I need you to design a small assembly arm for our own injector cells. The robots we can buy are too big for the bench and too dear for the job. Picture a six-axis jointed arm with a gripper, riding on a linear slide. It takes an injector, sets it upright into a fixture at bench level, 330 mm from the slide's centreline, turns it in finger-tight and lifts it out again for inspection. We'll build 20 a year. Parts for one arm should stay under 15,000 euros, control cabinet apart.

It has to carry 1 kg at the tool flange, gripper included, and reach at least 500 mm from shoulder to flange. I want 180 mm of usable slide travel, 300 mm/s on the slide and 150°/s at every joint. It should come back to the same spot within ±0.05 mm. If the power fails, the arm must not sag. Two people have to lift it onto the bench, so keep it under 30 kg. The base can take 700 by 300 mm, cables and plugs apart.

The bench already has M6 threads in two rows of six, rows 125 mm apart, 67 mm pitch. The tool flange must be ISO 9409-1-40-4-M6, so that our other tools fit. The cell has 200 V AC and dry air at 0.5 MPa. The injector weighs 100 g and is 120 mm long, with a 33 mm collar between a 20 mm shank and a 31 mm band. It's a dry shop, two shifts, and the arm runs behind an interlocked guard. People drop small screws everywhere, so keep them out of the slide.

**Design reasoning**

**Where the fixture puts the wrist**

The injector goes in upright, so the whole hand hangs below the wrist. From the bend axis to the injector's tip is 80 + 7 + 82 + 120 = 289 mm. The wrist therefore works about 290 mm above the bench and 330 mm out. I put the shoulder axis at almost that height, 278 mm, and make the links 250 and 244 mm long. At the fixture the shoulder leans 41°, the elbow folds 96° and the wrist bends 43°, well inside their ranges of 90°, 130° and 100° to each side. Stretched out, the reach is 250 + 244 + 80 = 574 mm.

The worst static load is the arm stretched level. With estimated link masses and the load's centre 50 mm beyond the flange, the moment at the shoulder is 9.81 × (3.4 × 0.15 + 1 × 0.27 + 1.1 × 0.42 + 0.6 × 0.53 + 1 × 0.62) = 21 N m.

**Plates, because there are only twenty**

Cast links would look simpler, but each pattern has to be paid for by twenty castings a year, and every bearing seat still needs milling. Six reducers and seven servos already take much of the 15,000 euros. So the links are nearly all flat plates, mostly 6061 aluminium, milled, anodised, and joined by screws and dowels. Round pieces are turned. Only the slide's two end caps are printed, in PA12; they carry no load and need no mould.

The base plate is steel. It is never accelerated, and its nickel plating conducts, so the earth wire on the connector panel earths the base too.

**Reducers without play**

A planetary gearbox with 3 arcminutes of play would let the flange wander 0.0009 × 574 = 0.5 mm, ten times the allowance. All six joints get strain wave reducers of 100 to 1 with their own crossed roller bearings. At 3,000 rpm that gives 180°/s.

- Waist: gravity does not load it. The stretched arm has about 0.9 kg m², so 22 N m rated reaches 180°/s in about 0.13 s, rotor inertia apart.
- Shoulder: 21 N m needed, 40 rated, 82 peak, from a 200 W motor.
- Elbow: 9.81 × (1 × 0.02 + 1.1 × 0.17 + 0.6 × 0.28 + 1 × 0.37) = 7 N m needed, 22 rated.
- Bend and roll: with the load's centre 0.13 m from the bend axis, 9.81 × (1 × 0.13 + 0.6 × 0.04) = 1.5 N m needed; 5 and 5.4 rated.
- Turn: the load is nearly centred on the axis, so it needs little more than acceleration; 5.4 N m rated.

**An upper arm that does not twist**

With the elbow at a right angle, a side push at the flange twists the upper arm over a 324 mm lever. A bare plate of 86 by 10 mm has a torsion constant of 86 × 10³ / 3 = 29,000 mm⁴, and 10 N would move the flange 0.34 mm. Two ribs of 10 by 30 mm and a 3 mm cover close it into a box. Its constant is 4 × (76 × 36.5)² / 40 = 770,000 mm⁴, about 27 times as much if the screwed seams hold like solid metal and the motor's window is left out of account. A solid plate as stiff would be about 33 mm thick and well over half as heavy again. The box also encloses the elbow's belt.

**Motors out of the way**

An elbow motor in line with its reducer would stick out 115 mm beside the joint. I put it 144 mm lower, through a window in the arm plate, and drive the elbow by a 1 to 1 belt. The bend motor, 72 mm long, would project beside the wrist in the same way, so it lies across the forearm and also drives by a belt. Both motors sit on slotted plates, which move 6 mm in to pass the belt over the flanges and 1.5 mm out to tighten it.

The turn motor reaches back through the bend axis, between the bracket's ear and the separate cheek. Ahead of the axis it would push the flange at least 35 mm further out.

**The slide and its pedestal**

A toothed belt on a 30-tooth pulley moves 90 mm a turn, so a 100 W motor would pull only 2π × 0.32 / 0.09 = 22 N without a gearbox. A 12 mm ball screw of 10 mm lead gives about 180 N, enough to accelerate the 15 kg above it at 12 m/s², less what friction and the inertia of screw and rotor take, and 500 mm/s at full motor speed. Four rail blocks stand 54 mm apart across the slide. The 21 N m tipping moment puts about 195 N on each, against a rating of 2.55 kN.

A bent cover roofs the rails and screw. The table's two ledges rise through slots beside it.

Four 14 mm steel posts carry the waist drive, with its motor hanging between them. A milled housing would be stiffer, but the posts are cheap to turn and leave the motor and its plugs open.

**Holding the injector**

Air is there already, and an electric gripper would add weight and leads at the longest lever. The bought gripper has a 20 mm piston with a 10 mm rod. Closing gives 236 mm² × 0.5 MPa = 118 N, which the levers turn into 118 / 2 × 11 / 14 = 46 N at each jaw. The hardened tool steel fingers have 120° V seats on the shank and on the band. The collar lies caught between them, so the injector cannot slide out along the grip.

**Stops, leads and air**

Steel pins against urethane stop the waist, shoulder and elbow 3° past their ranges. Power, signals and air enter at one panel behind the slide. Two leads for each of the arm's six motors and two 4 mm air tubes run on through sleeve, conduit and loose loops across the joints. Each motor's two plugs have different noses, so they cannot be swapped.

**Putting it together, and getting back in**

Dowels and stop pins are pressed in, and bearings pressed onto their shafts, on the bench. The dowel that clocks each link slips into the reducer's output, so no press force crosses its rollers. Wave generators are fixed to their shafts in the open, before they enter the gears. Assembly runs from slide to pedestal, shoulder, upper arm, elbow, forearm and wrist together, then hand, with the harness last. For service, the arm's cover opens the elbow belt, the wrist belt is in the open, and a 4 mm gauge pin resets the zeros of the first five joints.

**Check against the brief**

- Payload 1 kg: met on static torque at every joint.
- Reach 500 mm: met, 574 mm.
- Slide travel 180 mm: met. There are 200 mm between buffers, which leaves 10 mm at each end for the controller's limits.
- Speeds: met on motor speed. The slide can do 500 mm/s; the shoulder is rated at 150°/s and the other joints at 180°/s.
- ±0.05 mm: to be tested. A 10 N side push on the stretched arm twists the posts enough to move the flange about 0.08 mm, and the waist reducer's wind-up, at the usual catalogue stiffness for its size, adds about 0.3 mm. Thicker posts would therefore help little. This give is nearly the same each time under the same load; how closely the flange returns has to be measured on the first arm.
- No sag: missed if a belt breaks, otherwise to be tested. The five joints that carry weight have brakes; the level slide and the upright waist have none. The elbow and bend brakes act through their belts, so a broken belt loses the brake and can drop the forearm or hand on someone at the fixture. Both reducers need a power-off brake on the input shaft itself; its room and weight have to be worked out.
- Under 30 kg: met by estimate, 23 to 25 kg without cables; to be weighed.
- Base 700 × 300 mm: met, 612 × 231 mm over the earth stud, panel and carriage.
- Bench, 200 V and 0.5 MPa: met. The base has two rows of six M6 clearance holes, 125 mm apart at 67 mm pitch; the servos are 200 V types and the gripper works at 0.5 MPa.
- Tool flange: met. Four M6 threads on a 40 mm circle, the 25 mm pilot and the 6 mm pin hole follow the standard. In a 10 mm flange, screw heads in the 6 mm recess would leave only 3 mm for a tool's spigot. This one is 13 mm thick, so the 3 mm heads lie 0.2 mm below the recess's floor; tools sit 3 mm further out for it.
- Dropped screws: partly missed. Rails and ball screw are roofed, but a slot of about 6 mm stays open on each side. A brush strip must close each slot and let the ledges through; its drag, and whether it stops the smallest screws, have to be tested.
- 15,000 euros: not costed. Milled plates, turned posts, printed caps and only three motor frame sizes serve it, but the parts list has to be priced before release.
- Finger-tight: not shown. The turn motor's torque limit, and the torque at which the injector slips in the fingers, have to be worked out and tried on a fixture.
- Two shifts: not shown. The life of reducers, belts and flexing leads has to be worked out from the real cycle.

The three wrist joints have only the controller's limits, which keeps the wrist small but leaves nothing to save the leads if the controller fails. Each needs a hard stop beyond its range.

The model below has no input brakes, wrist stops or brushes yet. Next:

1. Find room for the two brakes and the wrist stops. No release without them.
2. Draw the brushes and try them on the first slide, also ahead of the release.

design.py (build123d, millimetres) builds the pieces and their assembly, and ends with product, the parts list, where each made piece names the folder of its shop programs. Its other words: bodies: what moves as one, the first standing still; joins: how the copies of a body hold; joints: a tree, each at 0 in the pose drawn; after: joints that move first; loose: taken away before the rest moves; stops: copies that meet at the end of a range; loops: pins that close a linkage; couples: gears, screws, belts and cables; cables: drawn only; order: each copy with the way it comes from, and how far; show: about six seconds of the product at work; stands: false if it is held, hung or bolted down; mounted: what a wall, door or bench holds; part_of: the larger machine; yearly: how many are made in a year; spec: the ratings, loads, sizes and flows of such a product; turn: leaves its place by turning; drives: what moves each axis; tools: tool points with their payload; unit: two parts of one bought reducer or screw; tolerances: datums, sizes and fits that matter, by piece. Part 1 of 5:

FILE: design.py
"""Compact six-axis assembly arm of bolted plates, with an air gripper, on a covered ball-screw slide."""

import math
from collections import defaultdict, namedtuple

from build123d import *


# ---- Axes. In every link x points forward along the arm's plane, y away along the level axes, z up.
J1_POSE, J2_POSE, J3_POSE, J5_POSE = 22, -21, 116, 39  # from square to the slide, from upright, from straight, from straight
J1_TURN, J2_TURN, J3_TURN, J4_TURN, J5_TURN, J6_TURN = 120, 90, 130, 150, 100, 180  # to each side
STROKE_FRONT, STROKE_REAR = 134, 66
J2_Z, UPPER_ARM, FOREARM = 278, 250, 244
RATIO = 100  # all six reducers

# ---- Standard sizes: pitch, clearance hole, head, counterbore and key of ISO 4762 screws
Thread = namedtuple("Thread", "pitch hole head sink key")
METRIC = {2: Thread(0.4, 2.4, 3.8, 4.4, 1.5), 2.5: Thread(0.45, 2.9, 4.5, 5, 2), 2.9: Thread(1.3, 3.4, 5.5, 6, 2), 3: Thread(0.5, 3.4, 5.5, 6, 2.5), 4: Thread(0.7, 4.5, 7, 8, 3), 5: Thread(0.8, 5.5, 8.5, 9.5, 4), 6: Thread(1, 6.6, 10, 11, 5)}
TAPPING_PILOT, COUNTERSINKS = 2.3, {2.5: 5.7, 3: 6.8}  # for ISO 10642 heads
WASHERS = {6: (12, 6.4, 1.6)}  # ISO 7089: outside, bore and thickness
NUTS = {6: (10, 5.2), 10: (16, 5)}  # ISO 4032 M6 and ISO 4035 M10: flats and height
EARTH_WASHERS = {3: (6, 3.2, 0.6), 4: (8, 4.3, 0.8), 6: (11, 6.4, 1)}  # DIN 6798 A, as squeezed; their teeth bite through the anodising
PRESS, SLIP, LEAD_IN = 0.02, 0.02, 0.3  # dowel holes are reamed so much under and over size; chamfer at every seat
EDGE = 0.5  # chamfer of a turned piece's free edges
PIN_POSITION = 0.02  # zone of a dowel hole that is reamed from a probed recess
SNUG = 0.01  # play of a hub or a ring that is pushed on by hand
BEARING_FIT = 0.006  # interference of a small ball bearing on its shaft, k5
BEARINGS = {"608": (8, 22, 7), "7000": (10, 26, 8), "F688": (8, 16, 5), "F695": (5, 13, 4), "6800": (10, 19, 5)}
BEARING_FLANGES = {"F688": (18, 1.1), "F695": (15, 1)}
Key = namedtuple("Key", "width length in_shaft in_hub m screw_l")  # DIN 6885 A, and the screw in the shaft's end
KEYS, KEY_END = {8: Key(3, 10, 1.8, 1.4, 3, 8), 11: Key(4, 16, 2.5, 1.8, 4, 10)}, 1.5  # servos have a 3 mm key in their 8 mm shaft

# ---- Bought servos: square frame, pilot, bolt circle and shaft, then the lengths of flange, stator, brake and encoder cap
Servo = namedtuple("Servo", "name watts frame pilot pilot_h pcd m bolts shaft shaft_l end flange stator brake cap plug_y grams")
SERVO_60 = Servo("Shoulder servo", 200, 60, 50, 3, 70, 5, 4, 11, 28, "keyed", 6, 47, 30, 22, 10, 1300)
SERVO_40B = Servo("Elbow servo", 100, 40, 30, 2.5, 46, 4, 2, 8, 25, "plain", 5, 55, 33, 22, 7, 700)
SERVO_40 = Servo("Base servo", 100, 40, 30, 2.5, 46, 4, 2, 8, 25, "keyed", 5, 55, 0, 22, 7, 500)
SERVO_28 = Servo("Wrist servo", 40, 28, 20, 2, 33, 3, 2, 5, 20, "flatted", 6, 32, 20, 14, 5, 250)
FLAT, FLAT_L = 0.5, 11  # depth of the flat on a shaft, and its length on the wrist servos
Plug = namedtuple("Plug", "width length tail")  # a motor's two plugs have noses of different shape: neither enters the other's socket
POWER_PLUG, ENCODER_PLUG, PLUG_H, SOCKET_DEEP = Plug(9, 12, 4), Plug(8, 10, 3), 7, 2
POWER_NOSE_W, POWER_NOSE_L, POWER_KEY, ENCODER_NOSE_D, ENCODER_KEY = 5, 7, 1.5, 6.5, 0.6

# ---- Bought strain wave reducers, each on its own crossed roller bearing
Reducer = namedtuple("Reducer", "size rated peak pitch_d body flange spline length pilot pcd m angles ring rollers roller out out_pcd out_m out_n pin bore hub hub_from hub_to grams")
TWELVE, SIX, FOUR = range(0, 360, 30), (30, 90, 150, 210, 270, 330), (30, 150, 210, 330)
REDUCER_20 = Reducer(20, 40, 82, 50.8, 72, 90, 10, 38, 60, 81, 5, SIX, 12, 29, 4.5, 54, 38, 5, 8, 4, 11, 21, -8, 18.5, 980)
REDUCER_17 = Reducer(17, 24, 54, 43.2, 63, 79, 8, 36, 54, 71, 4, SIX, 12, 25, 4, 46, 30, 5, 6, 4, 8, 18, -3, 16, 680)
REDUCER_14 = Reducer(14, 5.4, 19, 35.6, 50, 50, 8, 24, 0, 44, 3, FOUR, 9, 18, 3, 32, 18, 3, 4, 3, 5, 14, 0, 12, 280)  # the short cup
REDUCER_11 = Reducer(11, 5, 11, 27.9, 40, 40, 7, 21.5, 0, 35, 2.5, TWELVE, 8, 15, 2.5, 26, 17, 3, 4, 3, 5, 11, 0, 10.5, 150)
RECESS, PILOT_H, OUTPUT_PROUD = 1.5, 2, 2.5  # depth of every centring recess but the seat of the bend's reducer; the reducer's rear pilot; its output above the housing
CUP_RELIEF, CUP_ROOM = 0.5, 0.7  # the small sizes have no rear pilot: their seat's floor is relieved so deep, and so far round the flexspline's rim
HUB_SCREW, HUB_FLAT = 2.2, 1.5  # in the small wave generators: the set screws from the hub's end, and where the bore's flat begins
GREASE_REACH, GREASE_BEHIND = 30, 4.5  # depth of each grease hole, and its distance behind the reducer

# ---- Hard stops of waist, shoulder and elbow: solid steel pins, pressed right through their plates. A bare one meets urethane 3 degrees past the range
STOP_D, STOP_STEP, STOP_FIT, STOP_SHORT, PAD_D, PAD_L = 16, 2, 0.03, 0.2, 32, 12
J1_STOP_R, J1_STOP_ANGLE, J1_STOP_H = 48, 152, 14
J2_STOP_R, J2_STOP_ANGLE, J2_STOP_D, J2_STOP_H, J2_DOG_R, ARM_STOP_H = 56, 117.8, 20, 24, 62, 25.5
J3_DOG_R, J3_DOG_ANGLE, J3_DOG_H, J3_OVERRUN = 42, 60, 17, 3  # the elbow's pin stands so far round under the roll axis, behind the face plate and off the harness's circle
J3_BLOCK_R, J3_BLOCK_H, J3_BLOCK_FOOT, J3_BLOCK_ARC, J3_BLOCK_PLAY = 44, 22.5, 4, (-40, 100), 0.1  # its block sits on the reducer's flange, under three of the screws
J3_BUFFER_D, J3_BUFFER_L, J3_BUFFER_R, J3_BUFFER_Z = 12, 10, 38, 16

# ---- Zero holes. A gauge pin passes both links when the axis is at zero, or the elbow at a right angle; the turn is set by the tool flange's pin hole
ZERO_D, J1_ZERO, J2_ZERO, J3_ZERO, J4_ZERO, J5_ZERO = 4, (37, -32), (30, 40), 47, (-23, 16), 24

# ---- Belt stages, HTD 3M, one to one
BELT_PITCH, PULLEY_TEETH, BELT_CENTRES = 3, 30, 144
J3_BELT_W, J5_BELT_W = 9, 6
BELT_SLACK, BELT_TENSION = 6, 1.5  # a motor slides so far in, to pass its belt over the flanges, and so far out
PULLEY_FLANGE, PULLEY_BOSS, PULLEY_CHEEK = 33, 0.5, 1
BUSH_WALL, BUSH_TAPER, BUSH_GAP, BUSH_T, BUSH_RING, BUSH_RIM, BUSH_SLIT = 1.8, 5, 0.5, 2.5, 4, 2.5, 0.8  # the taper bush that clamps a pulley to its shaft
PULLEY_HUB, PULLEY_HOLLOW = 20, 21  # the bend's driven pulley reaches back over its housing, so that the belt runs in the outer bearing's plane
# Each input shaft runs in two flanged bearings with a spacer between them; a wave washer under the outer one's flange preloads both
SPACERS = {"F688": (10, 5), "F695": (7, 7)}  # outside and length
WaveWasher = namedtuple("WaveWasher", "d bore t free newtons")
WAVE_WASHERS, WAVE_GAP, WAVE_BITE, WAVES = {"F688": WaveWasher(21.7, 16.2, 0.25, 1.3, 40), "F695": WaveWasher(18.7, 13.3, 0.2, 1.1, 25)}, 0.6, 0.1, 3

# ---- Base and slide
BASE_W, BASE_T, BASE_FRONT, BASE_REAR, BASE_FILLET = 149, 10, -250, 180, 10
BENCH_X, BENCH_Y, BENCH_PITCH, BENCH_ROWS, BENCH_SCREW_L = 62.5, -180, 67, 6, 20
SLIDE_W, SLIDE_FRONT, SLIDE_REAR, SLIDE_WALL, WALL_TOP, WALL_CHAMFER, FLOOR = 98, -224, 220, 5.5, 52, 2, 17
BODY_SCREW_X, BODY_SCREW_YS, BODY_PIN_YS = 12, (-190, -95, 0, 95, 190), (-145, 125)
BODY_SLOT = 2  # the front dowel places the body; the rear one only aligns it, in a slot so much longer than wide
RAIL_X, RAIL_Y, RAIL_L, RAIL_W, RAIL_H, RAIL_PITCH, RAIL_HOLES, RAIL_SINK, RAIL_STEP = 27, -34, 340, 9, 6.5, 20, 17, 3.5, 1  # miniature rail 9
BLOCK_Y, BLOCK_L, BLOCK_W, BLOCK_H, BLOCK_GAP, BLOCK_HOLES = 45, 39.9, 20, 10, 2, (15, 16)
SCREW_Z, SCREW_D, SCREW_LEAD, SCREW_NUT_L, SCREW_END_D, SCREW_END_L = 37, 12, 10, 8, 8, 14
NUT_D, NUT_L, NUT_FLANGE, NUT_FLANGE_T, NUT_FLATS, NUT_PCD = 24, 40, 40, 10, 30, 32
TABLE_L, TABLE_W, TABLE_TOP, TABLE_DECK, KEEL_W, KEEL_H, LEDGE_T, NECK_IN, NECK_OUT, TABLE_BORE = 130, 108, 63, 8, 32, 30, 10, 38.6, 43, 14
LEDGE_X, LEDGE_Y = 48, 48
END_W, END_SHOULDER, END_TOP, END_CROWN, END_FILLET, END_SCREW_X = 86.9, 46, 57, 48, 4.5, 32
FRONT_BLOCK_T, FIXED_Y, FIXED_T, MOTOR_BLOCK_T = 15, 151, 19, 10
NIP, LOCK_NUT_D, LOCK_NUT_FACE, LOCK_NUT_L = 0.7, 18, 13.5, 7.6  # the fixed pair stands proud by the nip, so that the retainer closes its outer rings and preloads it
SEAT_SHORT = 1  # the screw's bearing seat ends so far inside the pair, so that the lock nut clamps the inner rings
RETAINER_W, RETAINER_T, RETAINER_BORE, RETAINER_HOLES = 36, 4, 21, 24  # it never touches the block; its screws are drawn up crosswise to 0.8 N m
COUPLING_Y, COUPLING_D, COUPLING_L, COUPLING_SCREW = 181, 20, 26, 5
BUFFER_X, BUFFER_Z, BUFFER_D, BUFFER_STUD, FRONT_BUFFER, REAR_BUFFER = 38.5, 31, 8, 6, 10, 20
COVER_T, COVER_FLAT, COVER_WING, COVER_BEND, COVER_R, COVER_SCREW_X = 1.5, 54, 10, 15, 1.5, 18.5
COVER_L = SLIDE_REAR - SLIDE_FRONT - 1
CAP_L, CAP_TOP, CAP_GAP, CAP_ROUND, CAP_SCREW_X, CAP_SCREW_Z = 16, 59, 0.4, 9, 20, 27
HOOD_L, HOOD_TOP, HOOD_WALL, HOOD_BOSS, HOOD_BOSS_L, HOOD_SCREW_X, HOOD_SCREW_ZS = 118, 61, 2.5, 8, 12, 44.5, (16, 46)
VENT_W, VENT_L, VENT_PITCH, VENTS = 3, 22, 8, 8
PANEL_LEFT, PANEL_H, PANEL_T, PANEL_R, PANEL_CHAMFER, PANEL_SCREW_XS = -156, 92, 4, 3, 32, (-66, -32, 2, 36)
STUD_X, STUD_Z, EARTH_X, EARTH_Z, FOOT_EARTH = -60, 22, -76, 32, (-10, 30)  # the cabinet's earth stud, and the ends of the wire that bonds the pedestal
TERMINAL_D, TERMINAL_HOLE, TERMINAL_T, TERMINAL_NECK, BARREL_D, BARREL_L, BARREL_COVER_D, BARREL_COVER_L = 8.5, 4.3, 0.8, 7.8, 4, 4.8, 4.9, 10.5  # crimp ring M4, blue
Connector = namedtuple("Connector", "name title x z shell flange holes back grams")  # wall receptacles; the arm's two are MIL-DTL-26482 shells with cable clamps
SLIDE_POWER = Connector("Slide power connector", "round panel power connector M17, keyed, 3 poles and leading earth, 630 V 14 A", -14, 40, 17, 26, 20, 6, 25)
SLIDE_ENCODER = Connector("Slide encoder connector", "round panel connector M12, A-coded, square flange, 8 poles, shielded, 30 V 2 A", 23.5, 30, 12, 20, 14, 6, 12)
ARM_CONNECTOR_X, ARM_CONNECTOR_Z, ARM_CONNECTOR_PITCH = -71, 66, 60  # the plugs' coupling rings, 39 and 42 across, have a finger's room all round
POWER_CONNECTOR = Connector("Arm power connector", "round panel connector, bayonet, shell 20, 41 poles, 600 V 7.5 A, with cable clamp", ARM_CONNECTOR_X, ARM_CONNECTOR_Z, 31.7, 36.5, 29.4, 30, 70)
SIGNAL_CONNECTOR = Connector("Arm signal connector", "round panel connector, bayonet, shell 22, 55 poles, 600 V 7.5 A, with cable clamp", ARM_CONNECTOR_X - ARM_CONNECTOR_PITCH, ARM_CONNECTOR_Z, 34.9, 39.7, 31.8, 30, 85)
CONNECTORS, CONNECTOR_T, CONNECTOR_NOSE = (SLIDE_POWER, SLIDE_ENCODER, POWER_CONNECTOR, SIGNAL_CONNECTOR), 2.5, 14
UNION_XS, UNION_Z, UNION_D, UNION_L, UNION_HEX, UNION_HEAD = (-90, -112), 16, 10, 14, 14, 10  # bulkhead unions of the air tubes
CLIP_X, CLIP_Y, CLIP_W, CLIP_T, CLIP_REACH = -66, 200, 15, 1.6, 22  # the clip that anchors the harness on the base
SWITCH_X, SWITCH_Y, SWITCH_H, SWITCH_HOLES, DOG_Y, DOG_Z = 59, -30, 22, 17, 10, 45

# ---- Pedestal
PLATE_W, PLATE_L, PLATE_T, PLATE_SCREW, PLATE_PIN_X = 150, 144, 12, 61, 65
POST_D, POST_XY = 14, 45
TOP_W, TOP_T, TOP_Z, TOP_CHAMFER = 108, 10, 218, 3
J1_FLANGE_T = 11

# ---- Shoulder, about the J2 axis
SHOULDER_W, SHOULDER_T, SHOULDER_Y, SHOULDER_TOP, SHOULDER_CHAMFER = 90, 12, 30, 47, 12
SHOULDER_FOOT, SHOULDER_FOOT_TOP, SHOULDER_WAIST, SHOULDER_FILLET = 130, -17, 3, 10  # it widens to carry the stops
TURNTABLE_T, TURNTABLE_FRONT, TURNTABLE_CHAMFER, TURNTABLE_SCREW_X, TURNTABLE_PIN_X = 10, -60, 22, 28, 10
GUSSET_T, GUSSET_X, GUSSET_TOP, GUSSET_KNEE, GUSSET_TOE, GUSSET_TOE_TOP = 8, 39, 35, -4, -24, -10
GUSSET_SCREW_ZS, GUSSET_SCREW_YS = (26, -14), (-14, 16)

# ---- Upper arm: a plate, two ribs, a cover and two end caps make a closed box round the belt
ARM_W, ARM_T, ARM_L, ARM_FOOT_R, ARM_CROWN, ARM_CROWN_FILLET = 86, 10, 284, 15, 40, 10  # the crown backs the elbow reducer's flange
ARM_RIB_T, ARM_RIB_H, ARM_RIB_SCREW_ZS, ARM_RIB_PIN_ZS = 10, 30, (-16, 16, 64, 158, 215, 274), (40, 190)
ARM_COVER_T, ARM_COVER_PITCH, ARM_COVER_ROWS, ARM_CAP_PLAY = 3, 56, 6, 0.2
J3_PLATE_W, J3_PLATE_L, J3_PLATE_T, J3_PLATE_HOLES, J3_WINDOW = 64, 52, 5, (30, 54), (52, 42)
J3_HOUSING_D, J3_HOUSING_T, J3_HOUSING_BOSS, J3_HOUSING_SPIGOT, J3_HOUSING_PCD, J3_COLLAR_D, J3_COLLAR_T = 46, 4, 24, 28, 38, 10.5, 1.5
J3_HUB_GAP = 0.5
CONDUIT_POST_X, CONDUIT_POST_Z, CONDUIT_POST_D, CONDUIT_POST_L, CONDUIT_POST_FIT, RISER_LEAN = -33, 106, 16, 138, 4, 22  # the folded forearm passes over it

# ---- Elbow, about the J3 axis
BACK_L, BACK_H, BACK_T = 64, 60, 8
BACK_EAR_X, BACK_EAR_Z, BACK_EAR_R = -8, -54, 7  # the ear under the back plate carries the stop and the zero hole
FACE_X, FACE_T, FACE_H, FACE_NEAR, FACE_SCREW_Z = 22, 9, 56, -28, 14
RIB_T, RIB_FLAT, RIB_HEEL, RIB_HEEL_Y, RIB_SCREW_XS, RIB_SCREW_YS = 8, 16, -27, 30, (-22, 14), (-21, 17)

# ---- Forearm
ROOT_X, ROOT_T, ROOT_BOSS = 57, 7, 42
FOREARM_H, NEAR_Y, FAR_Y, SIDE_T, SIDE_SCREW_Z, SIDE_PIN_Z = 58, -45, 28, 6, 19, 8
NOSE_X, NOSE_Z, NOSE_START, NOSE_R = 32, 12, 10, 8
LID_T, LID_END, LID_GAP, LID_PLAY, LID_INSET, LID_SCREW_XS = 3, 186, 2.5, 0.4, 0.4, (79, 176)
LID_SLOT_L, LID_SLOT_W, LID_SLOTS = 12, 3.5, ((80, -30), (176, -22), (176, 5))
NEAR_WINDOW, FAR_WINDOW, WINDOW_H, WINDOW_R = (79, 129), (82, 129), 30, 3.5
J5_PLATE_L, J5_PLATE_H, J5_PLATE_T, J5_PLATE_HOLES = 40, 44, 4, (21, 37)
J5_HOUSING_D, J5_HOUSING_T, J5_HOUSING_BOSS, J5_HOUSING_SPIGOT, J5_RECESS, J5_COLLAR_D, J5_COLLAR_T = 44, 4, 19, 28, 2, 7.5, 1  # the wave generator passes the spigot's bore
LABEL_X, LABEL_L, LABEL_H, LABEL_T, LABEL_HOLES = 174, 88, 33, 3, (78, 21)
STUB_CAP_D, STUB_CAP_T, STUB_CAP_PCD, STUB_CAP_HOLLOW, STUB_FIT, STUB_COLLAR = 38, 3, 31, 15, 8, 12
STUB_CAP_SPIGOT, STUB_CAP_FLOAT, STUB_CAP_HOLE, STUB_END_PLAY = 23, 0.5, 4.2, 0.4
CABLE_POST_L, CABLE_POST_W, CABLE_POST_H, CABLE_POST_Y, CABLE_POST_HOLES = 10, 24, 7, 4, 15
SIDE_MOUNT_X, SIDE_MOUNT_Z = 158, -6  # the tie from which the loops under the wrist hang

# ---- Wrist and hand, about the J5 axis
WRIST_X, WRIST_T, WRIST_W, WRIST_R, WRIST_EAR_T, WRIST_EAR_R = 37, 9, 54, 5, 6, 21
WRIST_MOUNT_ANGLE = 20  # the turn's leads are tied to the ear's rim, so far under the motor's axis
CHEEK_Y, CHEEK_T, CHEEK_R, CHEEK_W, CHEEK_SCREW_Z = 15, 6, 12, 34, 10
TOOL_D, TOOL_FLANGE_T, TOOL_PCD, TOOL_PILOT, TOOL_PILOT_DEEP = 50, 13, 40, 25, 6  # ISO 9409-1-40-4-M6
TOOL_ADAPTER_D, TOOL_ADAPTER_T, TOOL_SPIGOT_L = 54, 7, 2.5
GRIPPER_W, GRIPPER_T, GRIPPER_L, GRIPPER_HOLES, GRIPPER_PIN_Y, GUIDE_L, RAIL_PLATE_T, BOOT_L = 50, 26, 30, 36, 9, 12, 2, 35
PISTON_D, PISTON_T, PISTON_Z, PISTON_STROKE, ROD_D, LEVER_X, LEVER_Z, LEVER_TIP = 20, 4, 5, 4, 10, 11, 21, (14, 35)
PISTON_SPARE, AIR_ROOM_D, AIR_ROOM_H, AIR_WAY_D = 1.2, 17, 1.6, 1.4  # the work stops the jaws before the piston ends its stroke
PORTS, MAGNET_D, MAGNET_BORE, MAGNET_T = ((6, 4.5), (-6, 12.5)), 19.6, 15, 2
GROOVE_X, GROOVE_Y, GROOVE_D, GROOVE_MOUTH, GROOVE_PLAY = 9.5, -10.7, 4, 2.8, 0.06  # the 4 mm round groove for cylinder switches runs beside the bore
SENSOR_L, SENSOR_NOSE, SENSOR_WINDOW, SENSOR_OUTLET, SENSOR_SCREW_X = 20, 6, 4, 6, 2  # the jaw switch is on while the magnet is in its window, whose middle lies behind its nose
JAW_X, JAW_W, JAW_T, JAW_END = 12, 6, 8, 100
JAW_HEAD, JAW_PLAY, BOOT_SLOT = (2.5, 18.3), 0.03, (10.2, 23)
FINGER_Z, FINGER_L, FINGER_T, FINGER_W, FINGER_GROOVE, FINGER_CORNER, FINGER_SCREW_ZS = 82, 55, 13, 18, 2, 0.5, (87, 96)
WORK_Z, WORK_D, WORK_L, WORK_STATION = 82, 33, 120, 330  # the station, from the waist's axis
WORK_SHANK, WORK_BAND, WORK_COLLAR_Z = 20, 31, 31
Vee = namedtuple("Vee", "d start end face")  # the round that it seats, its ends from the finger's root, and its face from the work's axis
VEE_ANGLE, VEE_RELIEF, VEE_RELIEF_D, VEES = 120, 0.3, 2, (Vee(WORK_SHANK, 25, WORK_COLLAR_Z, 7.5), Vee(WORK_BAND, 41.2, FINGER_L, 13))

# ---- Cables
CABLE_D, TUBE_D, LEAD_D, SLEEVE_D, CONDUIT_WALL, RIB_DEEP = 4.5, 4, 2.5, 24, 2.8, 1.6
CORE_D, EARTH_D = 1.6, 3.4  # each of the jaw switch's twin cores; the earth wire
COIL_R, COIL_TURNS, POST_TIES = 3.5, 24, {-1: (165, 0), 1: (119, 35)}  # the ties: height and slope
STUB_R, STUB_FROM, STUB_TO, STUB_DRIFT = 45, -20, 115, 12  # the shoulder's conduit arches forward from its tie: radius, angles and drift toward the motor
LOOP_D, LOOP_RIB, RISER_D, RISER_RIB, SLIT_W, LOOP_SLIT = 30, 4.2, 32, 5.2, 1.5, (0.68, 130)  # the slit: from that share of the length, at that angle
TRUNK_D, BUNDLE_D, BRANCH_D, TIE_W, TIE_T, MOUNT_W, MOUNT_H, MOUNT_T = 18, 14, 11.4, 3.6, 1.1, 7.5, 4, 2
MOTOR_TIES = {"waist": 4, "shoulder": 4, "elbow": 4, "roll": 25}  # from a motor's rear end to the tie that holds both leads on it, so that no plug is pulled
EYE_IN_LINE, EYE_BESIDE = (8, 0), (0, -14)  # from a tie's screw eye to its loop: along the bundle and across it

X, Y, Z, SIDES = Vector(1, 0, 0), Vector(0, 1, 0), Vector(0, 0, 1), (-1, 1)
UP, DOWN = (Align.CENTER, Align.CENTER, Align.MIN), (Align.CENTER, Align.CENTER, Align.MAX)


def at(x, y, z, normal=Z, along=None):
    """A place with its z along normal, and its x along the given direction."""
    return Plane((x, y, z), x_dir=along or (Y if abs(normal.X) > 0.9 else X), z_dir=normal).location


def ring(place, pcd, angles):
    return [place * Rot(0, 0, a) * Pos(pcd / 2, 0) for a in angles]


def corners(place, dx, dy):
    return [place * Pos(i * dx / 2, j * dy / 2) for i in (-1, 1) for j in (-1, 1)]


# ---- The links' frames
WORLD, FLIP = Location(), Rot(180, 0, 0)
BASE = Pos(0, 0, BENCH_SCREW_L - BASE_T - WASHERS[6][2])  # the bench's top lies here: its screws reach down to z = 0
SHOULDER = BASE * Rot(0, 0, J1_POSE) * Pos(0, 0, J2_Z)
ARM = SHOULDER * Rot(0, J2_POSE, 0)
ELBOW = ARM * Pos(0, 0, UPPER_ARM) * Rot(0, J3_POSE - 90, 0)
WRIST = ELBOW * Pos(FOREARM, 0, 0) * Rot(0, J5_POSE, 0)

# ---- Levels that follow from the sizes
DECK_Z, PANEL_Y = FLOOR + BLOCK_H, SLIDE_REAR + HOOD_L
RETAINER_Y = FIXED_Y + FIXED_T + NIP
SCREW_SHOULDER, SCREW_FRONT = RETAINER_Y - 2 * BEARINGS["7000"][2], SLIDE_FRONT + FRONT_BLOCK_T - 1
FOOT_Z = TABLE_TOP + PLATE_T
POST_Z = FOOT_Z + PLATE_T - RECESS
POST_L = TOP_Z - TOP_T + RECESS - POST_Z
J1_Z = TOP_Z - TOP_T - REDUCER_17.spline
TURNTABLE_Z = J1_Z + REDUCER_17.length - RECESS - J2_Z
GUSSET_Z = TURNTABLE_Z + TURNTABLE_T
ARM_Y = SHOULDER_Y + SHOULDER_T + REDUCER_20.length - RECESS
ARM_BACK = ARM_Y + ARM_T
BOX_START, ARM_RIB_X = ARM_FOOT_R - ARM_W / 2, (ARM_W - ARM_RIB_T) / 2
BOX_Z, ARM_RIB_L = (BOX_START + ARM_L) / 2, ARM_L - BOX_START - 2 * ARM_COVER_T
J3_LUG_ANGLE = 180 - J3_TURN - J3_OVERRUN - math.degrees(math.asin((STOP_D / 2 + J3_BUFFER_L) / J3_DOG_R))  # from the stop block's middle to each buffer's seat
J3_MOTOR_Z, J5_MOTOR_X = UPPER_ARM - BELT_CENTRES, FOREARM - BELT_CENTRES
J3_BEARING_Y = ARM_Y - REDUCER_17.hub_from + J3_HUB_GAP + J3_COLLAR_T
J3_PULLEY_Y = J3_BEARING_Y + 2 * BEARINGS["F688"][2] + SPACERS["F688"][1]
BACK_Y = ARM_Y - REDUCER_17.length + RECESS - BACK_T
ROOT_BOSS_X = FACE_X + FACE_T + REDUCER_14.length - 2 * RECESS
J5_Y = NEAR_Y + SIDE_T - J5_RECESS
J5_PULLEY_Y = J5_Y - J5_COLLAR_T - 2 * BEARINGS["F695"][2]
EAR_Y, LID_Z = J5_Y + REDUCER_11.length - RECESS, FOREARM_H / 2 - LID_T
TOOL_X = WRIST_X + WRIST_T + REDUCER_14.length - 2 * RECESS
FINGER_X = JAW_X + JAW_W - FINGER_GROOVE
SHAFT_REACH = {REDUCER_17: SERVO_40.shaft_l - J1_FLANGE_T, REDUCER_20: SERVO_60.shaft_l - SHOULDER_T}  # a keyed shaft's end bears on the step in its wave generator here

# ---- Where the pieces stand in their links
FRONT_BLOCK_AT, FIXED_BLOCK_AT = at(0, SLIDE_FRONT + FRONT_BLOCK_T, SCREW_Z, -Y), at(0, FIXED_Y + FIXED_T, SCREW_Z, -Y)
MOTOR_BLOCK_AT, RETAINER_AT = at(0, SLIDE_REAR, SCREW_Z, -Y), at(0, RETAINER_Y + RETAINER_T, SCREW_Z, -Y)
BODY_AT, TABLE_AT, COVER_AT = Pos(0, 0, BASE_T), Pos(0, 0, DECK_Z), Pos(0, (SLIDE_FRONT + SLIDE_REAR) / 2, END_TOP)
CAP_AT, HOOD_AT, PANEL_AT = at(0, SLIDE_FRONT, BASE_T, -Y), at(0, SLIDE_REAR, BASE_T, Y, -X), at(0, PANEL_Y + PANEL_T, 0, -Y)
CONNECTORS_AT = {c: at(c.x, PANEL_Y + PANEL_T, c.z, Y) for c in CONNECTORS}
UNIONS_AT = [at(x, PANEL_Y + PANEL_T, UNION_Z, Y) for x in UNION_XS]
CARRIAGE_AT, FOOT_AT, TOP_AT = Pos(0, 0, TABLE_TOP), Pos(0, 0, FOOT_Z), Pos(0, 0, TOP_Z - TOP_T)
J1_AT = at(0, 0, J1_Z, Z, -X)
J1_MOTOR_AT = J1_AT * Pos(0, 0, -J1_FLANGE_T)
TURNTABLE_AT, SHOULDER_PLATE_AT = Pos(0, 0, TURNTABLE_Z), at(0, SHOULDER_Y + SHOULDER_T, 0, -Y)
GUSSETS_AT = [at(side * GUSSET_X - GUSSET_T / 2, 0, 0, X) for side in (-1, 1)]
J2_AT, J2_MOTOR_AT = at(0, SHOULDER_Y + SHOULDER_T, 0, Y, Z), at(0, SHOULDER_Y, 0, Y, Z)
ARM_AT, ARM_COVER_AT = at(0, ARM_BACK, 0, -Y), at(0, ARM_BACK + ARM_RIB_H + ARM_COVER_T, BOX_Z, -Y)
ARM_RIBS_AT = [at(s * ARM_RIB_X - ARM_RIB_T / 2, ARM_BACK + ARM_RIB_H / 2, BOX_Z, X, Z) for s in SIDES]
ARM_CAPS_AT = [at(0, ARM_BACK + ARM_RIB_H / 2, BOX_Z + s * ARM_RIB_L / 2, Z * s) for s in SIDES]
J3_AT, J3_MOTOR_AT, J3_HOUSING_AT = at(0, ARM_Y, UPPER_ARM, -Y, Z), at(0, ARM_BACK, J3_MOTOR_Z, Y, Z), at(0, ARM_BACK, UPPER_ARM, Y, Z)
J3_BLOCK_AT = J3_AT * Rot(0, 0, 180 - J3_DOG_ANGLE) * Pos(0, 0, REDUCER_17.spline)
BACK_AT, FACE_AT = at(0, BACK_Y + BACK_T, 0, -Y), at(FACE_X, 0, 0, X, -Y)
RIBS_AT = [Pos(0, 0, -FACE_H / 2), Pos(0, 0, FACE_H / 2 - RIB_T)]
J4_AT, ROOT_AT = FACE_AT * Pos(0, 0, FACE_T - RECESS), at(ROOT_X, 0, 0, X)
NEAR_AT, FAR_AT, LID_AT = at(0, NEAR_Y + SIDE_T, 0, -Y), at(0, FAR_Y, 0, -Y), Pos(0, 0, LID_Z)
J5_AT, J5_MOTOR_AT, J5_HOUSING_AT = at(FOREARM, J5_Y, 0, Y), at(J5_MOTOR_X, NEAR_Y, 0, -Y), at(FOREARM, NEAR_Y, 0, -Y)
LABEL_AT, STUB_CAP_AT, CABLE_POST_AT = at(LABEL_X, NEAR_Y, 0, -Y), at(FOREARM, FAR_Y, 0, Y), Pos(ROOT_X + ROOT_T / 2, CABLE_POST_Y, FOREARM_H / 2)
CHEEK_AT, J6_MOTOR_AT = at(0, CHEEK_Y + CHEEK_T, 0, -Y), at(WRIST_X, 0, 0, X, Z)
J6_AT, TOOL_FLANGE_AT = J6_MOTOR_AT * Pos(0, 0, WRIST_T - RECESS), at(TOOL_X, 0, 0, X, Z)
TOOL_ADAPTER_AT = TOOL_FLANGE_AT * Pos(0, 0, TOOL_FLANGE_T)
GRIPPER_AT = TOOL_ADAPTER_AT * Pos(0, 0, TOOL_ADAPTER_T)
FINGER_AT = Pos(FINGER_X, 0, FINGER_Z)

# The outputs' faces, in the links that they carry
J1_OUT, J2_OUT, J3_OUT = Pos(0, 0, TURNTABLE_Z + RECESS), at(0, ARM_Y + RECESS, 0, Y, Z), at(0, BACK_Y + BACK_T - RECESS, 0, -Y)
J4_OUT, J5_OUT, J6_OUT = at(ROOT_BOSS_X + RECESS, 0, 0, X), at(0, EAR_Y + RECESS, 0, Y), TOOL_FLANGE_AT * Pos(0, 0, RECESS)

# ---- Screwed and dowelled joints. Each spot lies where the thread begins, with its z toward the head; grip is what the head clamps.
# All machine screws go in with thread locker, which also seals the plugs and the tapped holes that open into a reducer's grease.
# The reducers without an O-ring, and the flanges and housings behind all six, sit on liquid gasket; servo shafts and bearings are sealed.
Screws = namedtuple("Screws", "m length grip spots kind", defaults=["Screw"])
Pins = namedtuple("Pins", "d length deep spots")  # deep: how far it is pressed in


def servo_screws(s, place, length):
    return Screws(s.m, length, s.flange, [p * FLIP for p in ring(place, s.pcd, range(45, 360, 360 // s.bolts))])


def output_screws(r, place, length, grip, kind="Screw"):
    return Screws(r.out_m, length, grip, ring(place, r.out_pcd, range(0, 360, 360 // r.out_n)), kind)


def output_pin(r, place):
    """Pressed into the link on the bench, it slips into the output: no press force crosses the rollers."""
    return Pins(r.pin, 2 * r.pin + 2, r.pin + 1, [p * FLIP for p in ring(place, r.out_pcd, [180 / r.out_n])])


def grease_plug(unit, reach, behind=GREASE_BEHIND):
    return Screws(4, 4, 0, [unit * at(reach, 0, -behind, X)], "Set screw")


def end_screw(r, unit):
    """Draws a keyed wave generator down on its shaft's end."""
    key = KEYS[r.bore]
    return Screws(key.m, key.screw_l, r.hub_to - SHAFT_REACH[r], [unit * Pos(0, 0, SHAFT_REACH[r])])


def pulley_length(belt_w):
    return PULLEY_BOSS + 2 * PULLEY_CHEEK + belt_w + 1


def belt_middle(belt_w):
    return (PULLEY_BOSS + pulley_length(belt_w)) / 2


def bush_screws(bore, belt_w, place=WORLD):
    return Screws(2.5, 8, BUSH_GAP + BUSH_T, ring(place * Pos(0, 0, pulley_length(belt_w)), bore + 2 * BUSH_RING, range(45, 360, 90)))


BENCH_SCREWS = Screws(6, BENCH_SCREW_L, BASE_T + WASHERS[6][2], [Pos(s * BENCH_X, BENCH_Y + k * BENCH_PITCH, 0) for s in SIDES for k in range(BENCH_ROWS)], "Bench screw")
BODY_SCREWS = Screws(5, 12, 4, [Pos(s * BODY_SCREW_X, y, BASE_T) for s in SIDES for y in BODY_SCREW_YS])
BODY_PINS = Pins(5, 12, 6, [Pos(0, y, BASE_T) for y in BODY_PIN_YS])
RAIL_SCREWS = Screws(3, 8, RAIL_H - RAIL_SINK, [Pos(s * RAIL_X, RAIL_Y + (k - RAIL_HOLES // 2) * RAIL_PITCH, FLOOR) for s in SIDES for k in range(RAIL_HOLES)])
BLOCKS_AT = corners(Pos(0, 0, FLOOR), 2 * RAIL_X, 2 * BLOCK_Y)
BLOCK_SCREWS = Screws(3, 8, 5.5, [p for b in BLOCKS_AT for p in corners(b * Pos(0, 0, BLOCK_H), *BLOCK_HOLES)])  # the blocks' hard threads are only 3 deep
NUT_AT = at(0, TABLE_L / 2, SCREW_Z, Y)
NUT_SCREWS = Screws(4, 16, NUT_FLANGE_T, ring(NUT_AT, NUT_PCD, range(45, 360, 90)))
FRONT_BLOCK_SCREWS, FIXED_BLOCK_SCREWS = (Screws(4, 35, END_SHOULDER - FLOOR, [Pos(s * END_SCREW_X, y, FLOOR) for s in SIDES]) for y in (SLIDE_FRONT + FRONT_BLOCK_T / 2, FIXED_Y + FIXED_T / 2))
MOTOR_BLOCK_SCREWS = Screws(4, 35, END_SHOULDER - FLOOR + EARTH_WASHERS[4][2], [Pos(s * END_SCREW_X, SLIDE_REAR - MOTOR_BLOCK_T / 2, FLOOR) for s in SIDES])
RETAINER_SCREWS = Screws(3, 10, RETAINER_T + NIP, corners(FIXED_BLOCK_AT * FLIP, RETAINER_HOLES, RETAINER_HOLES))
FRONT_BUFFERS = Screws(4, BUFFER_STUD, 0, [at(s * BUFFER_X, SLIDE_FRONT + FRONT_BLOCK_T, BUFFER_Z, Y) for s in SIDES])
REAR_BUFFERS = Screws(4, BUFFER_STUD, 0, [at(s * BUFFER_X, FIXED_Y, BUFFER_Z, -Y) for s in SIDES])
COVER_SCREWS = Screws(3, 6, COVER_T, [Pos(s * COVER_SCREW_X, y, END_TOP) for s in SIDES for y in (SLIDE_FRONT + FRONT_BLOCK_T / 2, FIXED_Y + FIXED_T / 2)], "Button screw")
CAP_SCREWS = Screws(2.9, 19, 10, [at(s * CAP_SCREW_X, SLIDE_FRONT, CAP_SCREW_Z, Y) for s in SIDES], "Tapping screw")
HOOD_SCREWS = Screws(2.9, 13, PANEL_T, [at(s * HOOD_SCREW_X, PANEL_Y, z, Y) for s in SIDES for z in HOOD_SCREW_ZS], "Tapping screw")
PANEL_SCREWS = Screws(4, 12, PANEL_T, [at(x, PANEL_Y, BASE_T / 2, Y) for x in PANEL_SCREW_XS])
CONNECTOR_SCREWS = {c: Screws(3, 6, CONNECTOR_T, corners(place, c.holes, c.holes), "Button screw") for c, place in CONNECTORS_AT.items()}
CLIP_SCREW = Screws(5, 10, CLIP_T, [at(CLIP_X, CLIP_Y, BASE_T, Z, -X)])
SLIDE_MOTOR_SCREWS = servo_screws(SERVO_40, MOTOR_BLOCK_AT, 12)
EARTH_STUD = Screws(6, 25, PANEL_T + EARTH_WASHERS[6][2], [at(STUD_X, PANEL_Y + PANEL_T, STUD_Z, -Y)])
EARTH_SCREW = Screws(4, 6, EARTH_WASHERS[4][2] + TERMINAL_T, [at(EARTH_X, PANEL_Y, EARTH_Z, -Y, -X)])
FOOT_EARTH_SCREW = Screws(4, 10, EARTH_SCREW.grip, [at(*FOOT_EARTH, FOOT_Z + PLATE_T, Z, -X)])
HOME_DOG = Screws(4, 5, 0, [at(SLIDE_W / 2, DOG_Y, DOG_Z, X)])
SWITCH_AT = at(SWITCH_X, SWITCH_Y, TABLE_TOP, -Z)
SWITCH_SCREWS = Screws(3, 8, 3, [SWITCH_AT * Pos(0, s * SWITCH_HOLES / 2) for s in SIDES])
CARRIAGE_SCREWS = Screws(5, 16, 6.5, corners(CARRIAGE_AT, 2 * LEDGE_X, 2 * LEDGE_Y))
CARRIAGE_PINS = Pins(5, 12, 6, [CARRIAGE_AT * Pos(s * LEDGE_X, 0) for s in SIDES])
FOOT_SCREWS = Screws(6, 16, 5.5, corners(FOOT_AT, 2 * PLATE_SCREW, 2 * PLATE_SCREW))
FOOT_PINS = Pins(5, 12, 6, [FOOT_AT * Pos(s * PLATE_PIN_X, 0) for s in SIDES])
POSTS_AT = corners(Pos(0, 0, POST_Z), 2 * POST_XY, 2 * POST_XY)
POST_FOOT_SCREWS = Screws(6, 16, 4, [p * FLIP for p in POSTS_AT])
POST_TOP_SCREWS = Screws(6, 20, TOP_T - RECESS, [p * Pos(0, 0, POST_L) for p in POSTS_AT])
J1_SCREWS = Screws(4, 30, J1_FLANGE_T + REDUCER_17.spline + EARTH_WASHERS[4][2], [p * FLIP for p in ring(J1_AT * Pos(0, 0, REDUCER_17.spline), REDUCER_17.pcd, SIX)])
J1_MOTOR_SCREWS = servo_screws(SERVO_40, J1_MOTOR_AT, 12)
J1_STOPS, J1_DOG = ring(at(0, 0, TOP_Z, Z, -Y), 2 * J1_STOP_R, (J1_STOP_ANGLE, -J1_STOP_ANGLE)), [at(0, -J1_STOP_R, TURNTABLE_Z, -Z)]
J1_PLUG, J2_PLUG, J3_PLUG = grease_plug(J1_AT, REDUCER_17.flange / 2), grease_plug(J2_AT, SHOULDER_TOP), grease_plug(J3_AT, ARM_CROWN)
J4_PLUG, J6_PLUG = grease_plug(J4_AT, -FACE_NEAR, FACE_T / 2 - RECESS), grease_plug(J6_AT, WRIST_W / 2, WRIST_T / 2 - RECESS)
J1_OUT_SCREWS, J1_OUT_PIN = output_screws(REDUCER_17, J1_OUT, 12, 4), output_pin(REDUCER_17, J1_OUT)
TURNTABLE_SCREWS = Screws(4, 16, 7.5, [at(s * TURNTABLE_SCREW_X, SHOULDER_Y, TURNTABLE_Z + TURNTABLE_T / 2, Y) for s in SIDES])
TURNTABLE_PINS = Pins(4, 10, 5, [at(s * TURNTABLE_PIN_X, SHOULDER_Y, TURNTABLE_Z + TURNTABLE_T / 2, Y) for s in SIDES])
GUSSET_BACK_SCREWS = Screws(4, 16, 7.5, [at(s * GUSSET_X, SHOULDER_Y, z, Y) for s in SIDES for z in GUSSET_SCREW_ZS])
GUSSET_FOOT_SCREWS = Screws(4, 12, 5.5, [at(s * GUSSET_X, y, GUSSET_Z, -Z) for s in SIDES for y in GUSSET_SCREW_YS])
J2_SCREWS, J2_MOTOR_SCREWS = Screws(5, 20, REDUCER_20.spline, ring(J2_AT, REDUCER_20.pcd, SIX)), servo_screws(SERVO_60, J2_MOTOR_AT, 12)
J2_STOPS, J2_DOG = ring(J2_AT, 2 * J2_STOP_R, (J2_STOP_ANGLE, -J2_STOP_ANGLE)), [at(0, ARM_Y, J2_DOG_R, -Y)]
J3_DOG = ring(at(0, BACK_Y + BACK_T, 0, Y), 2 * J3_DOG_R, [J3_DOG_ANGLE])
J3_BUFFERS = Screws(4, BUFFER_STUD, 0, [J3_BLOCK_AT * Rot(0, 0, s * J3_LUG_ANGLE) * at(J3_BUFFER_R, 0, J3_BUFFER_Z, Y * s) for s in SIDES])
J2_OUT_SCREWS, J2_OUT_PIN = output_screws(REDUCER_20, J2_OUT, 16, ARM_T - RECESS), output_pin(REDUCER_20, J2_OUT)
J3_SCREWS, J3_MOTOR_SCREWS = Screws(4, 16, REDUCER_17.spline, ring(J3_AT, REDUCER_17.pcd, SIX[:1] + SIX[4:])), servo_screws(SERVO_40B, J3_MOTOR_AT, 10)
J3_BLOCK_SCREWS = Screws(4, 20, REDUCER_17.spline + J3_BLOCK_FOOT, ring(J3_AT, REDUCER_17.pcd, SIX[1:4]))
J3_PLATE_SCREWS = Screws(4, 12, J3_PLATE_T + EARTH_WASHERS[4][2], corners(J3_MOTOR_AT, *J3_PLATE_HOLES))
J3_HOUSING_SCREWS = Screws(3, 10, J3_HOUSING_T, ring(J3_HOUSING_AT, J3_HOUSING_PCD, range(45, 360, 90)))
ARM_RIB_SCREWS = Screws(4, 16, ARM_T, [at(s * ARM_RIB_X, ARM_BACK, z, -Y) for s in SIDES for z in ARM_RIB_SCREW_ZS], "Button screw")
ARM_RIB_PINS = [Pins(4, 10, 5, [at(s * ARM_RIB_X, ARM_BACK, z, -Y) for z in ARM_RIB_PIN_ZS]) for s in SIDES]
ARM_COVER_SCREWS = Screws(4, 10, ARM_COVER_T, [at(s * ARM_RIB_X, ARM_BACK + ARM_RIB_H, BOX_Z + (k - (ARM_COVER_ROWS - 1) / 2) * ARM_COVER_PITCH, Y) for s in SIDES for k in range(ARM_COVER_ROWS)], "Button screw")
ARM_CAP_SCREWS = [Screws(4, 10, ARM_COVER_T, [place * Pos(s * ARM_RIB_X, 0) for s in SIDES], "Button screw") for place in ARM_CAPS_AT]
CONDUIT_POST_AT = at(CONDUIT_POST_X, ARM_Y + RECESS, CONDUIT_POST_Z, -Y, -Z) * Rot(0, 0, -RISER_LEAN)
CONDUIT_POST_SCREW = Screws(5, 16, 3.3, [CONDUIT_POST_AT * FLIP])
RISER_MOUNT_SCREW = Screws(3, 8, MOUNT_T, [CONDUIT_POST_AT * Pos(0, 0, CONDUIT_POST_L)], "Button screw")
LOOP_MOUNT_SCREW = Screws(3, 8, MOUNT_T, [at(GUSSET_X + GUSSET_T / 2, 9, -8, X, -Z)], "Button screw")
J3_OUT_SCREWS, J3_OUT_PIN = output_screws(REDUCER_17, J3_OUT, 12, 4), output_pin(REDUCER_17, J3_OUT)
FACE_SCREWS = Screws(4, 12, 3.5, [at(FACE_X + FACE_T / 2, BACK_Y, s * FACE_SCREW_Z, Y) for s in SIDES])
FACE_PIN = Pins(3, 8, 4, [at(FACE_X + FACE_T / 2, BACK_Y, 0, Y)])
RIB_BACK_SCREWS = Screws(4, 10, 3.5, [at(x, BACK_Y, s * (FACE_H - RIB_T) / 2, Y) for s in SIDES for x in RIB_SCREW_XS])
RIB_FACE_SCREWS = Screws(4, 16, FACE_T, [at(FACE_X, y, s * (FACE_H - RIB_T) / 2, X) for s in SIDES for y in RIB_SCREW_YS])
J4_SCREWS, J4_MOTOR_SCREWS = Screws(3, 12, FACE_T - RECESS, [p * FLIP for p in ring(J4_AT, REDUCER_14.pcd, FOUR)]), servo_screws(SERVO_28, FACE_AT, 12)
J4_OUT_SCREWS, J4_OUT_PIN = output_screws(REDUCER_14, J4_OUT, 16, ROOT_X + ROOT_T - ROOT_BOSS_X - RECESS), output_pin(REDUCER_14, J4_OUT)
NEAR_SCREWS = Screws(3, 14, ROOT_T + EARTH_WASHERS[3][2], [at(ROOT_X + ROOT_T, NEAR_Y + SIDE_T / 2, s * SIDE_SCREW_Z, -X) for s in SIDES])
NEAR_PINS = Pins(3, 8, 4, [at(ROOT_X + ROOT_T, NEAR_Y + SIDE_T / 2, s * SIDE_PIN_Z, -X) for s in SIDES])

FAR_SCREWS = Screws(3, 12, SIDE_T + EARTH_WASHERS[3][2], [at(ROOT_X + ROOT_T / 2, FAR_Y - SIDE_T, s * SIDE_SCREW_Z, Y) for s in SIDES])
FAR_PINS = Pins(3, 8, 4, [at(ROOT_X + ROOT_T / 2, FAR_Y - SIDE_T, s * SIDE_PIN_Z, Y) for s in SIDES])
LID_SCREWS = Screws(2.5, 8, LID_T, [Pos(x, y, LID_Z) for x in LID_SCREW_XS for y in (NEAR_Y + SIDE_T / 2 + LID_INSET, FAR_Y - SIDE_T / 2 - LID_INSET)], "Countersunk screw")
J5_SCREWS = Screws(2.5, 12, J5_Y - J5_PULLEY_Y - 2.5, [p * FLIP for p in ring(J5_AT, REDUCER_11.pcd, TWELVE)])
J5_MOTOR_SCREWS, J5_PLATE_SCREWS = servo_screws(SERVO_28, J5_MOTOR_AT, 10), Screws(3, 10, J5_PLATE_T + EARTH_WASHERS[3][2], corners(J5_MOTOR_AT, *J5_PLATE_HOLES), "Button screw")
LABEL_SCREWS = Screws(3, 8, LABEL_T, corners(LABEL_AT, *LABEL_HOLES), "Button screw")
STUB_CAP_SCREWS = Screws(3, 8, STUB_CAP_T, ring(STUB_CAP_AT, STUB_CAP_PCD, (0, 120, 240)), "Button screw")
CABLE_POST_SCREWS = Screws(3, 10, 4, [CABLE_POST_AT * Pos(0, s * CABLE_POST_HOLES / 2) for s in SIDES])
POST_MOUNT_SCREW = Screws(3, 8, MOUNT_T, [CABLE_POST_AT * Pos(0, 0, CABLE_POST_H)], "Button screw")
SIDE_MOUNT_SCREW = Screws(3, 8, MOUNT_T, [at(SIDE_MOUNT_X, FAR_Y, SIDE_MOUNT_Z, Y, -Z)], "Button screw")
WRIST_MOUNT_SCREW = Screws(3, 8, MOUNT_T, [Rot(0, -WRIST_MOUNT_ANGLE, 0) * at(-WRIST_EAR_R, EAR_Y + WRIST_EAR_T / 2, 0, -X, Z)], "Button screw")
J5_OUT_SCREWS, J5_OUT_PIN = output_screws(REDUCER_11, J5_OUT, 10, WRIST_EAR_T - RECESS, "Countersunk screw"), output_pin(REDUCER_11, J5_OUT)
CHEEK_SCREWS = Screws(3, 10, 4, [at(WRIST_X, CHEEK_Y + CHEEK_T / 2, s * CHEEK_SCREW_Z, X) for s in SIDES])
CHEEK_PIN = Pins(3, 8, 4, [at(WRIST_X, CHEEK_Y + CHEEK_T / 2, 0, X)])
J6_SCREWS, J6_MOTOR_SCREWS = Screws(3, 12, WRIST_T - RECESS, [p * FLIP for p in ring(J6_AT, REDUCER_14.pcd, FOUR)]), servo_screws(SERVO_28, J6_MOTOR_AT, 12)
J6_OUT_SCREWS, J6_OUT_PIN = output_screws(REDUCER_14, J6_OUT, 8, 2.3), output_pin(REDUCER_14, J6_OUT)
TOOL_HOLES = Screws(6, 12, 3, ring(TOOL_ADAPTER_AT, TOOL_PCD, range(0, 360, 90)))
TOOL_SCREWS = TOOL_HOLES._replace(spots=TOOL_HOLES.spots[1::2])  # the gripper covers the other two
TOOL_PIN = Pins(6, 12, 6.5, [p * FLIP for p in ring(TOOL_ADAPTER_AT, TOOL_PCD, [135])])
GRIPPER_SCREWS = Screws(4, 10, 2.8, [p * FLIP for p in ring(GRIPPER_AT, GRIPPER_HOLES, (0, 180))])
GRIPPER_PINS = Pins(3, 8, 4, [GRIPPER_AT * Pos(s * GRIPPER_HOLES / 3, s * GRIPPER_PIN_Y) * FLIP for s in SIDES])
FINGER_SCREWS = Screws(3, 16, FINGER_T - FINGER_GROOVE, [at(JAW_X + JAW_W, 0, z, X) for z in FINGER_SCREW_ZS])


# ---- Features. Each takes the piece's place in its link, and cuts the holes of a joint into the piece that is being built.
def holes(spots, d, depth, start=0):
    with Locations(*[s * Pos(0, 0, start) for s in spots]):
        Cylinder(d / 2, depth, align=DOWN, mode=Mode.SUBTRACT)


def own(place, spots):
    return [place.inverse() * s for s in spots]


def seat(place, spots, d, depth):
    """A bore that centres something, with its lead-in."""
    holes(own(place, spots), d, depth)
    with Locations(*own(place, spots)):
        Cone(d / 2, d / 2 + LEAD_IN, LEAD_IN, align=DOWN, mode=Mode.SUBTRACT)


def clearance(place, screws, sunk=0):
    spots = own(place, screws.spots)
    holes(spots, METRIC[screws.m].hole, screws.grip, screws.grip)
    if sunk:
        holes(spots, METRIC[screws.m].sink, sunk, screws.grip + sunk)
    if screws.kind == "Countersunk screw":
        with Locations(*[s * Pos(0, 0, screws.grip) for s in spots]):
            Cone(1, COUNTERSINKS[screws.m] / 2, COUNTERSINKS[screws.m] / 2 - 1, align=DOWN, mode=Mode.SUBTRACT)


def tapped(place, screws, through=0):
    """Through that thickness, or blind: the thread runs 1.5 pitches past the screw's tip, the drill 2 more."""
    spots, pitch = own(place, screws.spots), METRIC[screws.m].pitch
    depth = through or math.ceil(2 * (screws.length - screws.grip + 1.5 * pitch)) / 2
    holes(spots, screws.m, depth)
    if not through:
        holes(spots, screws.m - pitch, depth + 2 * pitch)


def pressed(place, pins, through=0):
    spots = own(place, pins.spots)
    holes(spots, pins.d - PRESS, through or pins.deep + 0.5)
    if not through:
        holes(spots, pins.d - 0.2, pins.deep + 1.7)


def slipped(place, pins, through=0):
    spots, out = own(place, [s * FLIP for s in pins.spots]), pins.length - pins.deep
    holes(spots, pins.d + SLIP, through or out + 0.5)
    if not through:
        holes(spots, pins.d - 0.2, out + 1.7)


def on_output(place, r, face, screws, pin, thickness, sunk=0):
    """The recess, screw holes and dowel hole by which a link sits on a reducer's output."""
    seat(place, [face * Pos(0, 0, -RECESS) * FLIP], r.out + SLIP, RECESS)
    clearance(place, screws, sunk)
    pressed(place, pin, thickness - RECESS)


def for_servo(place, s, face, screws, thickness, blind=False):
    """The pilot bore and tapped holes of a servo's standard flange."""
    seat(place, [face * FLIP], s.pilot + SLIP, thickness)
    tapped(place, screws, 0 if blind else thickness)


def cup_relief(place, r, face):
    """Only the circular spline bears on the seat; the flexspline's rim turns clear of it."""
    holes(own(place, [face]), r.pitch_d + 2 * CUP_ROOM, CUP_RELIEF)


def zero_hole(place, spot, thickness):
    holes(own(place, [spot]), ZERO_D + SLIP, thickness)


def grease_hole(place, plug):
    """Into the room behind a reducer, tapped at its mouth."""
    holes(own(place, plug.spots), plug.m - METRIC[plug.m].pitch, GREASE_REACH)
    tapped(place, plug)


def outline(*points, plane=Plane.XY, radius=0, round_at=()):
    with BuildSketch(plane) as sketch:
        with BuildLine():
            Polyline(*points, close=True)
        make_face()
        if radius:
            fillet([v for v in sketch.vertices() if any(math.dist((v.X, v.Y), points[k]) < 1e-6 for k in round_at)], radius)
    return sketch.sketch


def both_sides(*points):
    """An outline that is symmetric about y, from its right half."""
    return [*points, *[(-x, y) for x, y in reversed(points)]]


def turned(*points):
    """The half section (radius, z) of a round piece."""
    return outline(*points, plane=Plane.XZ)


def flat_on_shaft(d, z0, z1):
    with Locations((d / 2 - FLAT, 0, (z0 + z1) / 2)):
        Box(d, d, abs(z1 - z0), align=(Align.MIN, Align.CENTER, Align.CENTER), mode=Mode.SUBTRACT)


def keyseat(d, end):
    """On the +x side of a shaft whose end looks along the z of that place."""
    key = KEYS[d]
    with BuildSketch(Plane(end * at(d / 2 - key.in_shaft, 0, -KEY_END - key.length / 2, X, Z))) as slot:
        SlotOverall(key.length, key.width)
    extrude(slot.sketch, amount=key.width, mode=Mode.SUBTRACT)


def keyway(d, z0, z1):
    """On the +x side of a hub's bore."""
    key = KEYS[d]
    with Locations((d / 2 + key.in_hub, 0, z0)):
        Box(key.width, key.width + SNUG, z1 - z0, align=(Align.MAX, Align.CENTER, Align.MIN), mode=Mode.SUBTRACT)


def centre_holes(*ends):
    """For grinding between centres, 60 degrees."""
    with Locations(*ends):
        Cone(0, 0.87, 1.5, align=DOWN, mode=Mode.SUBTRACT)


def wing(plane, width, angle, length, t, r):
    """A flange of sheet, bent up from the edge at the plane's origin; the plane's x leads out of the sheet, its y up through it."""
    with BuildSketch(plane) as section:
        with BuildLine():
            inner, outer = (CenterArc((0, t + r), radius, -90, angle) for radius in (r, r + t))
            tips = [arc @ 1 + (arc % 1) * length for arc in (inner, outer)]
            Polyline(inner @ 1, *tips, outer @ 1)
            Line(inner @ 0, outer @ 0)
        make_face()
    extrude(section.sketch, amount=width / 2, both=True)


# ---- Base and slide
def make_base_plate():
    half, tongue = BASE_W / 2, SLIDE_W / 2
    with BuildPart() as plate:
        extrude(outline((-half, BASE_FRONT), (half, BASE_FRONT), (half, BASE_REAR), (tongue, BASE_REAR), (tongue, PANEL_Y), (-half, PANEL_Y), radius=BASE_FILLET, round_at=[3]), amount=BASE_T)
        clearance(WORLD, BENCH_SCREWS)
        tapped(WORLD, BODY_SCREWS, BASE_T)
        pressed(WORLD, BODY_PINS, BASE_T)
        tapped(WORLD, CLIP_SCREW, BASE_T)
        tapped(WORLD, PANEL_SCREWS)
    return plate.part


def make_slide_body():
    half, floor, top = SLIDE_W / 2, FLOOR - BASE_T, WALL_TOP - BASE_T
    with BuildPart() as body:
        channel = both_sides((half, 0), (half, top - WALL_CHAMFER), (half - WALL_CHAMFER, top), (half - SLIDE_WALL, top), (half - SLIDE_WALL, floor))
        extrude(outline(*channel, plane=Plane.XZ.offset(-SLIDE_REAR)), amount=SLIDE_REAR - SLIDE_FRONT, dir=-Y)
        with Locations((0, RAIL_Y, floor)):  # the rails lie against this step
            Box(2 * RAIL_X - RAIL_W, RAIL_L, RAIL_STEP, align=UP)
        clearance(BODY_AT, BODY_SCREWS, sunk=floor)
        slipped(BODY_AT, BODY_PINS._replace(spots=BODY_PINS.spots[:1]), floor + RAIL_STEP)
        with BuildSketch():
            with Locations((0, BODY_PIN_YS[1])):
                SlotCenterToCenter(BODY_SLOT, BODY_PINS.d + SLIP, rotation=90)
        extrude(amount=floor + RAIL_STEP, mode=Mode.SUBTRACT)
        for screws in (RAIL_SCREWS, FRONT_BLOCK_SCREWS, FIXED_BLOCK_SCREWS, MOTOR_BLOCK_SCREWS):
            tapped(BODY_AT, screws, floor)
        tapped(BODY_AT, HOME_DOG, SLIDE_WALL)
    return body.part


def end_block_outline():
    points = both_sides((END_W / 2, FLOOR), (END_W / 2, END_SHOULDER), (END_CROWN / 2, END_SHOULDER), (END_CROWN / 2, END_TOP))
    return outline(*[(x, z - SCREW_Z) for x, z in points], radius=END_FILLET, round_at=(2, 5))
